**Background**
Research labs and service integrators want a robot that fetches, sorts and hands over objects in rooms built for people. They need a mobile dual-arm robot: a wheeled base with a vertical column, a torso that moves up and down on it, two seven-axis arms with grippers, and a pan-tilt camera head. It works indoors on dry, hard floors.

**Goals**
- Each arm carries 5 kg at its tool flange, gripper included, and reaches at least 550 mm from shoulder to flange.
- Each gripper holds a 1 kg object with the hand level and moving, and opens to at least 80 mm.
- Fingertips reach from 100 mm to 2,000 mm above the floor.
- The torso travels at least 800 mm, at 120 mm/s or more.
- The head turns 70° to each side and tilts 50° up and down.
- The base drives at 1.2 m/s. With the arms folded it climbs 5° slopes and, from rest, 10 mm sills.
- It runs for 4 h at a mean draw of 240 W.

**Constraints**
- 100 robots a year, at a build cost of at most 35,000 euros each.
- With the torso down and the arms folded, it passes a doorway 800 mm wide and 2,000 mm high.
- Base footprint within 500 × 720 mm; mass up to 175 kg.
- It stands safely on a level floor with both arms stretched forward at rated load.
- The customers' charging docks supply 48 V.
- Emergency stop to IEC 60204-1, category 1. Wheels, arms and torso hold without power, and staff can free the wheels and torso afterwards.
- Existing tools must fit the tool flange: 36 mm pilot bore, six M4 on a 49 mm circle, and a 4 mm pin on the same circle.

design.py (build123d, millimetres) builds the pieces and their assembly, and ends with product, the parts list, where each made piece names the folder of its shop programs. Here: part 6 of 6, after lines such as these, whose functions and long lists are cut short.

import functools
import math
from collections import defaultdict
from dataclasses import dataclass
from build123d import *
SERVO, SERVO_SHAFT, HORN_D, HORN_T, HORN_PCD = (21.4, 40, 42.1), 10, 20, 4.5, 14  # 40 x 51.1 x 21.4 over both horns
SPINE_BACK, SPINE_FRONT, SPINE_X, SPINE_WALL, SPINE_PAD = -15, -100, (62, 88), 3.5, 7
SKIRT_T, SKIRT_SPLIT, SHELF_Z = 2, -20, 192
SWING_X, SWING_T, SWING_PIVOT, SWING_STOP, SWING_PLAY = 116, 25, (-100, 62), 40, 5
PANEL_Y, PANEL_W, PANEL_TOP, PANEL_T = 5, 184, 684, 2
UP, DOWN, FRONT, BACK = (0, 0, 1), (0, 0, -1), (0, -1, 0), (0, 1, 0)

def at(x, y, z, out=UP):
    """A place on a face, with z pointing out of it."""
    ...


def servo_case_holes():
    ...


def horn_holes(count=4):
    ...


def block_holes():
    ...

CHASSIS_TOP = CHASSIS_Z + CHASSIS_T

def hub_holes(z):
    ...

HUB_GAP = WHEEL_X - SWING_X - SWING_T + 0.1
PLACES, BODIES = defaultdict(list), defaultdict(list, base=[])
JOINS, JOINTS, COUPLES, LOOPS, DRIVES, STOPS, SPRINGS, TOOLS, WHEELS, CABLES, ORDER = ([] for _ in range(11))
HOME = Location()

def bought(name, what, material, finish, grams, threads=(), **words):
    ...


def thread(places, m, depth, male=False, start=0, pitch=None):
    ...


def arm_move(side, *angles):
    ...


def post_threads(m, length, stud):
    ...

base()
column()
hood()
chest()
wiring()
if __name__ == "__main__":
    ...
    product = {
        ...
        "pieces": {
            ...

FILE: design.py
            "Clinch nut M3": {"bought": "CLINCH M3"},
            "Clinch nut M4": {"bought": "CLINCH M4"},
            **bought("Lead sleeve 2.5x11", "slit rubber grommet sleeve for a 2.5 mm cable, 11 long", "rubber EPDM", "black rubber", 0.1),
            **bought("Lead sleeve 2.5x20", "slit rubber grommet sleeve for a 2.5 mm cable, 20 long", "rubber EPDM", "black rubber", 0.2),
            **bought("Lead sleeve 2.5x27", "slit rubber grommet sleeve for a 2.5 mm cable, 27 long", "rubber EPDM", "black rubber", 0.2),
            **bought("Lead sleeve 3.2x20", "rubber grommet sleeve for a 3.2 mm cable, 20 long", "rubber EPDM", "black rubber", 0.2),
            **bought("Lead sleeve 3.2x27", "rubber grommet sleeve for a 3.2 mm cable, 27 long", "rubber EPDM", "black rubber", 0.3),
            **bought("Lead sleeve 5x25", "rubber grommet sleeve for a 5 mm cable, 25 long", "rubber EPDM", "black rubber", 0.5),
            **bought("Ear grommet", "grommet bush for a 16 mm hole", "rubber EPDM", "black rubber", 0.7),
            **bought("Lead grip", "slit strain-relief grommet for a 9 mm hole", "silicone", "black rubber", 0.1),
            **bought("Mouth guard", "flared grommet ring, bore 6, self-adhesive", "rubber EPDM", "black rubber", 0.3),
            **bought("Tool fuse", "subminiature fuse 1 A slow, 125 V DC, with wire ends, in a heat-shrink sleeve", "PE", "black plastic", 0.5),
            **bought("Coax coupling", "straight MMCX plug and jack, 50 ohms, crimped on the cable", "brass", "brass", 1),
            **bought("Slip ring case", "capsule slip ring 16 mm with flange, one 50 ohm coaxial way and four ways of 2 A", "aluminium", "black paint", 14),
            **bought("Slip ring rotor", "capsule slip ring 16 mm with flange, one 50 ohm coaxial way and four ways of 2 A", "brass", "brass", 8),
            **bought("Motor plug", "keyed crimp plug, 4 poles, 1.25 pitch", "PA6", "white plastic", 0.2),
            **bought("Cover pad", "self-adhesive foam block 24x40x20", "foam", "black rubber", 4),
            **bought("Chain end", "end bracket with strain relief, of an energy chain 12x16, inside 8x13.5, R45, 680 long", "PA6", "black plastic", 5),
            **bought("Cable clip", "cable clamp, P-shaped, for two 6 mm cables", "PA6", "black plastic", 1),
            **bought("Fan", "fan 60x60x15, 12 V 2 W, 25 m3/h", "PBT", "black plastic", 45),
            **bought("Corner lamp", "LED lamp 6 mm with resistor, 12 V 0.3 W", "PC", "white plastic", 1),
            **bought("Servo case", "serial bus servo with two horns, 12 V 12 W, 2 N m", "aluminium", "black plastic", 56, thread(servo_case_holes(), 2.5, 7)),
            **bought("Servo horn", "serial bus servo with two horns, 12 V 12 W, 2 N m", "aluminium", "aluminium", 8, thread(horn_holes(), 2.5, HORN_T - 0.1)),
            **bought("Rail", "profile rail guide size 20, 1180 long, with two blocks", "steel", "steel", 2610),
            **bought("Rail block", "profile rail guide size 20, 1180 long, with two blocks", "steel", "steel", 300, thread(block_holes(), 5, 7)),
            **bought("Buffer", "rubber buffer 25x20 with M6 stud", "rubber NR", "black rubber", 12, thread([HOME], 6, 12, True)),
            **bought("Hub stator", "hub servo motor 170 mm with flange, encoder, holding brake and polyurethane tread, 48 V 250 W", "steel", "steel", 1500, thread(hub_holes(-HUB_GAP), 6, HUB_GAP - 1)),
            **bought("Hub wheel", "hub servo motor 170 mm with flange, encoder, holding brake and polyurethane tread, 48 V 250 W", "aluminium", "black rubber", 1500),
            **bought("Caster plate", "twin-wheel swivel castor 75 mm, 100 kg", "steel", "zinc steel", 130),
            **bought("Caster fork", "twin-wheel swivel castor 75 mm, 100 kg", "PA6", "dark grey plastic", 70),
            **bought("Caster wheel", "twin-wheel swivel castor 75 mm, 100 kg", "PA6", "black rubber", 160),
            **bought("Battery", "LiFePO4 battery 48 V 20 Ah with BMS protection and remote switch, 40 A fuse, thermistor and blocking diode at its charge port", "steel", "#2a4a80 plastic", 9500),
            **bought("Lidar", "2D lidar, 12 V 3 W", "aluminium", "#5a2024 plastic", 170),
            **bought("Contact edge", "safety contact edge 16x12, self-adhesive", "rubber EPDM", "black rubber", 110),
            **bought("Grommet", "cable grommet for a 32 mm hole", "rubber EPDM", "black rubber", 3),
            **bought("Shelf post", "hexagon spacer M4x60, male-female", "steel", "zinc steel", 25, post_threads(4, SHELF_Z - SKIRT_T - CHASSIS_TOP, 6)),
            **bought("Panel post", "hexagon spacer M4x20, male-female", "steel", "zinc steel", 6, post_threads(4, PANEL_Y - SPINE_BACK, 6)),
            **bought("Computer", "embedded GPU computer with fan, 64 GB, 1 TB, 12 V 60 W", "aluminium", "dark grey paint", 1500),
            **bought("Ethernet switch", "Ethernet switch, 5 ports, 12 V 3 W", "aluminium", "#30507a paint", 170),
            **bought("Arm converter", "DC converter 48 V to 24 V, limited to 25 A, with soft start and braking resistor", "aluminium", "aluminium", 1300),
            **bought("Logic converter", "DC converter 48 V to 12 V, 15 A", "aluminium", "aluminium", 280),
            **bought("Contactor", "DC safety contactor 60 V 50 A, two poles and a mirror contact, coil 12 V", "ABS", "black plastic", 180),
            **bought("Fuse block", "fuse block 58 V with a return bar, two through terminals and eight fuses: 15, 15, 5 A and 7.5, 5, 3, 2, 2 A", "ABS", "black plastic", 120),
            **bought("USB hub", "USB 3 hub, 4 ports, 12 V", "ABS", "black plastic", 50),
            **bought("WLAN module", "WLAN module, USB", "ABS", "black plastic", 20),
            **bought("Wheel driver", "two-axis hub servo driver 48 V, 2 x 15 A, with soft start, quick-stop input and a separate feed to release its brakes", "aluminium", "black paint", 420),
            **bought("Base controller", "navigation controller with inertial unit, 12 V 15 W", "aluminium", "aluminium", 450),
            **bought("Voice module", "voice module with microphones and loudspeaker, USB 5 V 3 W", "ABS", "black plastic", 35),
            **bought("Terminal block", "terminal block with three fuses of 10 A and one of 3 A", "ABS", "grey plastic", 70),
            **bought("Antenna", "WLAN antenna box", "ABS", "grey plastic", 25),
            **bought("Chest hub", "USB 3 hub, 7 ports, 12 V", "aluminium", "black paint", 130),
            **bought("Servo adapter", "USB adapter for serial bus servos, 12 V", "ABS", "black plastic", 16),
            **bought("Height sensor", "laser distance sensor, 0.1 to 4 m, USB 5 V 0.5 W", "ABS", "black plastic", 20),
            **bought("Safety controller", "safety controller, two channels, monitored reset, delayed outputs, 12 V 3 W", "PA6", "yellow plastic", 220),
            **bought("Head converter", "DC converter 24 V to 12 V, 3 A", "aluminium", "aluminium", 22),
            **bought("Camera link", "GMSL2 to USB 3 adapter, two MMCX inputs that feed their cameras, 12 V 2 W", "aluminium", "black paint", 30),
            **bought("Charge diodes", "ideal-diode module 60 V 20 A, two inputs with a blocking diode and a 20 A fuse each", "aluminium", "black paint", 90),
            **bought("Release battery", "standby NiMH battery 24 V 0.7 Ah with 2 A fuse and trickle charger for 12 V", "ABS", "black plastic", 300),
            **bought("Brake relay", "relay module with two change-over contacts, coil 24 V", "ABS", "black plastic", 15),
            **bought("Battery socket", "floating drawer connector 60 V 50 A, with charge and signal contacts", "PA6", "black plastic", 90),
            **bought("Skirt socket", "floating drawer connector, socket, 24 poles", "PA6", "black plastic", 8),
            **bought("Skirt plug", "drawer connector, plug, 24 poles", "PA6", "black plastic", 9),
            **bought("Stop button", "emergency stop button 22 mm, twist release, two break contacts", "PA6", "red plastic", 45, thread([HOME], 22, 9, True, pitch=1)),
            **bought("Main switch", "main switch 22 mm, latching, 60 V 2 A", "PA6", "chrome", 45, thread([HOME], 22, 9, True, pitch=1)),
            **bought("Start button", "push button 22 mm with blue status light, 12 V", "PA6", "#2a62d0 plastic", 25, thread([HOME], 22, 9, True, pitch=1)),
            **bought("Release button", "push button 22 mm, hold to run, two make contacts, 24 V 2 A", "PA6", "yellow plastic", 25, thread([HOME], 22, 9, True, pitch=1)),
            **bought("Charge socket", "charging socket 22 mm, 60 V 15 A", "PA6", "black plastic", 25, thread([HOME], 22, 9, True, pitch=1)),
            **bought("Ethernet port", "RJ45 panel socket 22 mm", "PA6", "black plastic", 15, thread([HOME], 22, 9, True, pitch=1)),
            **bought("HDMI port", "HDMI panel socket 22 mm", "PA6", "black plastic", 15, thread([HOME], 22, 9, True, pitch=1)),
            **bought("USB port", "USB 3 panel socket 22 mm", "PA6", "black plastic", 15, thread([HOME], 22, 9, True, pitch=1)),
            **bought("Charging contact", "sprung charging contact M12, 60 V 15 A", "PA6", "brass", 15, thread([HOME], 12, 9, True, pitch=1)),
            **bought("Ultrasonic sensor", "ultrasonic sensor M12, 12 V", "PA6", "black plastic", 10, thread([HOME], 12, 9, True, pitch=1)),
            **bought("Ring nut M22", "panel nut M22x1", "brass", "zinc steel", 4, thread([at(0, 0, 3)], 22, 3, pitch=1)),
            **bought("Ring nut M12", "panel nut M12x1", "brass", "zinc steel", 2, thread([at(0, 0, 3)], 12, 3, pitch=1)),
            **bought("Pivot bush", "wrapped plain bush ISO 3547 16x18x10, steel back, bronze and PTFE lining", "steel", "zinc steel", 4),
            **bought("Shoulder screw", "shoulder screw ISO 7379 16x25 M12", "steel", "blackened steel", 90, thread([HOME], 12, SWING_T + 18, True, SWING_T)),
            "Button screw M2.5x6": {"bought": "ISO7380 M2.5x6 10.9"},
            "Button screw M3x10": {"bought": "ISO7380 M3x10 10.9"},
            "Button screw M3x16": {"bought": "ISO7380 M3x16 10.9"},
            "Button screw M3x20": {"bought": "ISO7380 M3x20 10.9"},
            "Button screw M3x6": {"bought": "ISO7380 M3x6 10.9"},
            "Button screw M3x8": {"bought": "ISO7380 M3x8 10.9"},
            "Button screw M4x10": {"bought": "ISO7380 M4x10 10.9"},
            "Button screw M4x12": {"bought": "ISO7380 M4x12 10.9"},
            "Button screw M4x6": {"bought": "ISO7380 M4x6 10.9"},
            "Button screw M4x8": {"bought": "ISO7380 M4x8 10.9"},
            "Button screw M5x12": {"bought": "ISO7380 M5x12 10.9"},
            "Button screw M5x16": {"bought": "ISO7380 M5x16 10.9"},
            "Button screw M5x6": {"bought": "ISO7380 M5x6 10.9"},
            "Button screw M5x8": {"bought": "ISO7380 M5x8 10.9"},
            "Button screw M6x20": {"bought": "ISO7380 M6x20 10.9"},
            "Button screw M8x16": {"bought": "ISO7380 M8x16 10.9"},
            "Button screw M8x20": {"bought": "ISO7380 M8x20 10.9"},
            "Cap screw M2.5x10": {"bought": "ISO4762 M2.5x10 12.9"},
            "Cap screw M2.5x12": {"bought": "ISO4762 M2.5x12 12.9"},
            "Cap screw M2.5x8": {"bought": "ISO4762 M2.5x8 12.9"},
            "Cap screw M3x10": {"bought": "ISO4762 M3x10 12.9"},
            "Cap screw M3x12": {"bought": "ISO4762 M3x12 12.9"},
            "Cap screw M3x16": {"bought": "ISO4762 M3x16 12.9"},
            "Cap screw M4x12": {"bought": "ISO4762 M4x12 12.9"},
            "Cap screw M4x20": {"bought": "ISO4762 M4x20 12.9"},
            "Cap screw M4x25": {"bought": "ISO4762 M4x25 12.9"},
            "Cap screw M5x12": {"bought": "ISO4762 M5x12 12.9"},
            "Cap screw M5x16": {"bought": "ISO4762 M5x16 12.9"},
            "Cap screw M5x20": {"bought": "ISO4762 M5x20 12.9"},
            "Cap screw M6x16": {"bought": "ISO4762 M6x16 12.9"},
            "Cap screw M6x35": {"bought": "ISO4762 M6x35 12.9"},
            "Cap screw M8x25": {"bought": "ISO4762 M8x25 12.9"},
            "Cap screw M8x30": {"bought": "ISO4762 M8x30 12.9"},
            "Cap screw M8x35": {"bought": "ISO4762 M8x35 12.9"},
            "Hex screw M6x12": {"bought": "ISO4017 M6x12"},
            **bought("Sunk screw M2.5x8", "countersunk screw ISO 14581 M2.5x8, class 10.9", "steel", "blackened steel", 0.4, thread([HOME], 2.5, 8, True, 1.1)),

            **bought("Sunk screw M3x10", "countersunk screw ISO 14581 M3x10, class 10.9", "steel", "blackened steel", 0.6, thread([HOME], 3, 10, True, 1.25)),
            **bought("Sunk screw M3x12", "countersunk screw ISO 14581 M3x12, class 10.9", "steel", "blackened steel", 0.8, thread([HOME], 3, 12, True, 1.25)),
            **bought("Sunk screw M4x10", "countersunk screw ISO 14581 M4x10, class 10.9", "steel", "blackened steel", 1.1, thread([HOME], 4, 10, True, 2.2)),
            **bought("Sunk screw M5x16", "countersunk screw ISO 14581 M5x16, class 10.9", "steel", "blackened steel", 2.8, thread([HOME], 5, 16, True, 2.15)),
            "Tapping screw 2.9x8": {"bought": "TAPPING 2.9x8"},
            "Tapping screw 2.9x9.5": {"bought": "TAPPING 2.9x9.5"},
        },
        "bodies": BODIES,
        "joins": JOINS,
        "joints": JOINTS,
        "stops": STOPS,
        "loops": LOOPS,
        "couples": COUPLES,
        "springs": SPRINGS,
        "drives": DRIVES,
        "tools": TOOLS,
        "rolls": {"along": FRONT, "wheels": WHEELS},
        # Rails. 48 V, 40 A: battery with its fuse - battery socket - fuse block, and back from its return bar (6 mm leads).
        #   The main switch works the battery's own switch. The dock's contacts and the socket each have a diode and a fuse of their
        #     own before they meet at its charge port, so that neither is made live by the battery or by the other.
        #   48 V, 15 A: fuse - main contactor - wheel contactor - wheel driver - two hub motors with their encoders and brakes (5 mm).
        #   24 V, 25 A: 15 A fuse - main contactor - arm contactor - arm converter - energy chain (two single-core chain cables of 4 mm2,
        #     6 mm each) - terminal block in the chest, with a 10 A fuse for each arm and the lift, and one of 3 A for the head.
        #   12 V, 15 A, live after a stop: 5 A fuse - logic converter - fuses for the computer (7.5 A), the chest hub (5 A, two cores of a
        #     4 x 0.5 mm2 chain cable, 6 mm, in the other chain), the base controller (3 A), the safety controller (2 A), and fan, switch and hood hub (2 A).
        # Arms: terminal block - arm controller (5 mm) - driver boards A1 to A7 in a chain, with 24 V and CAN in one lead through
        #   the hollow shafts (3.2 mm; lead and plugs bear 13 A all the way) - 1 A fuse - slip ring - gripper socket (2.5 mm) - motor plug.
        #   A bus lead is threaded with its crimped contacts bare, and these are then clicked into the plug's housing.
        # Each joint's driver board feeds its stator (three wires) and brake (1.2 mm), and reads both encoder rings from its underside.
        #   Roll and bend joints are entered by different plugs, so each board has one to spare. A7 stores its turn as its brake closes.
        # Lift: terminal block - its driver board (4 mm), with CAN from the right arm's controller (2.5 mm).
        #   The height sensor tells which of its three turns the pinion is in.
        # Head: switched 24 V - 3 A fuse in the terminal block - head converter - servo adapter - pan servo - tilt servo (2.5 mm, 12 V and bus).
        # Data: computer - hood hub - column cameras, height sensor, energy chain (6 mm) - chest hub - both arm controllers,
        #   camera link, head camera, servo adapter, voice module.
        #   Each wrist camera has data and supply on one 50 ohm coaxial lead (1.8 mm) from the camera link, in ready-made lengths, one to a
        #   joint, coupled in each link. Their 3.5 mm plugs pass the shafts before the bus lead, and the 4.5 mm holes before the slit sleeves.
        # Base controller: lidar, depth camera, four ultrasonic sensors, corner lamps, antenna, wheel driver.
        #   With the lift up or the arms out, it holds the base to 0.5 m/s and 0.3 m/s2.
        # Stop circuit: both contacts of each stop button, and the contact edge, go to the safety controller. It has all drives
        #   ramp down, then opens the main, arm and wheel contactors (stop category 1, IEC 60204-1); all brakes close without power.
        #   They stay open until the start button is pressed, and do not close if a mirror contact shows one of them welded.
        #   Every drive, the head's too, lies behind them.
        # Brake release, 24 V, 2 A, also after a stop or with a flat battery: standby battery, charged from the base controller's 12 V -
        #   two hold-to-run buttons. One feeds the wheels' brakes at the wheel driver, so that the robot can be rolled away. The other goes
        #   by the 12 V chain cable's second pair to the brake relay, which takes the lift's brake off its board and feeds it, so that the
        #   chest can be raised by hand. Neither reaches a motor.
        "cables": CABLES,
        "order": ORDER,
        "show": [
            {"move": {"roll": 300, "lift": -180, "pan": -25, "tilt": -5, **arm_move("right", 20, -65, -20, 20, -70, 50, 0)}, "seconds": 1.6},
            {"move": {"right grip": 2200, "left grip": -2800}, "seconds": 0.6},
            {"move": {"lift": 60, "pan": 0, "tilt": -15, **arm_move("left", 20, 35, -10, -35, 55, 75, 0), **arm_move("right", -30, -65, 35, -5, 5, 85, 0)}, "seconds": 1.6},
            {"move": {"lift": 280, "pan": 20, "tilt": -28, **arm_move("left", 20, 45, -35, -25, -45, -5, 100), "right A7": 60}, "seconds": 1.6},
            {"move": {"right grip": -2600, "left grip": 0}, "seconds": 0.6},
        ],
        "spec": {"grams": 157000, "volts": 48, "watts": 240, "run_hours": 4},
    }
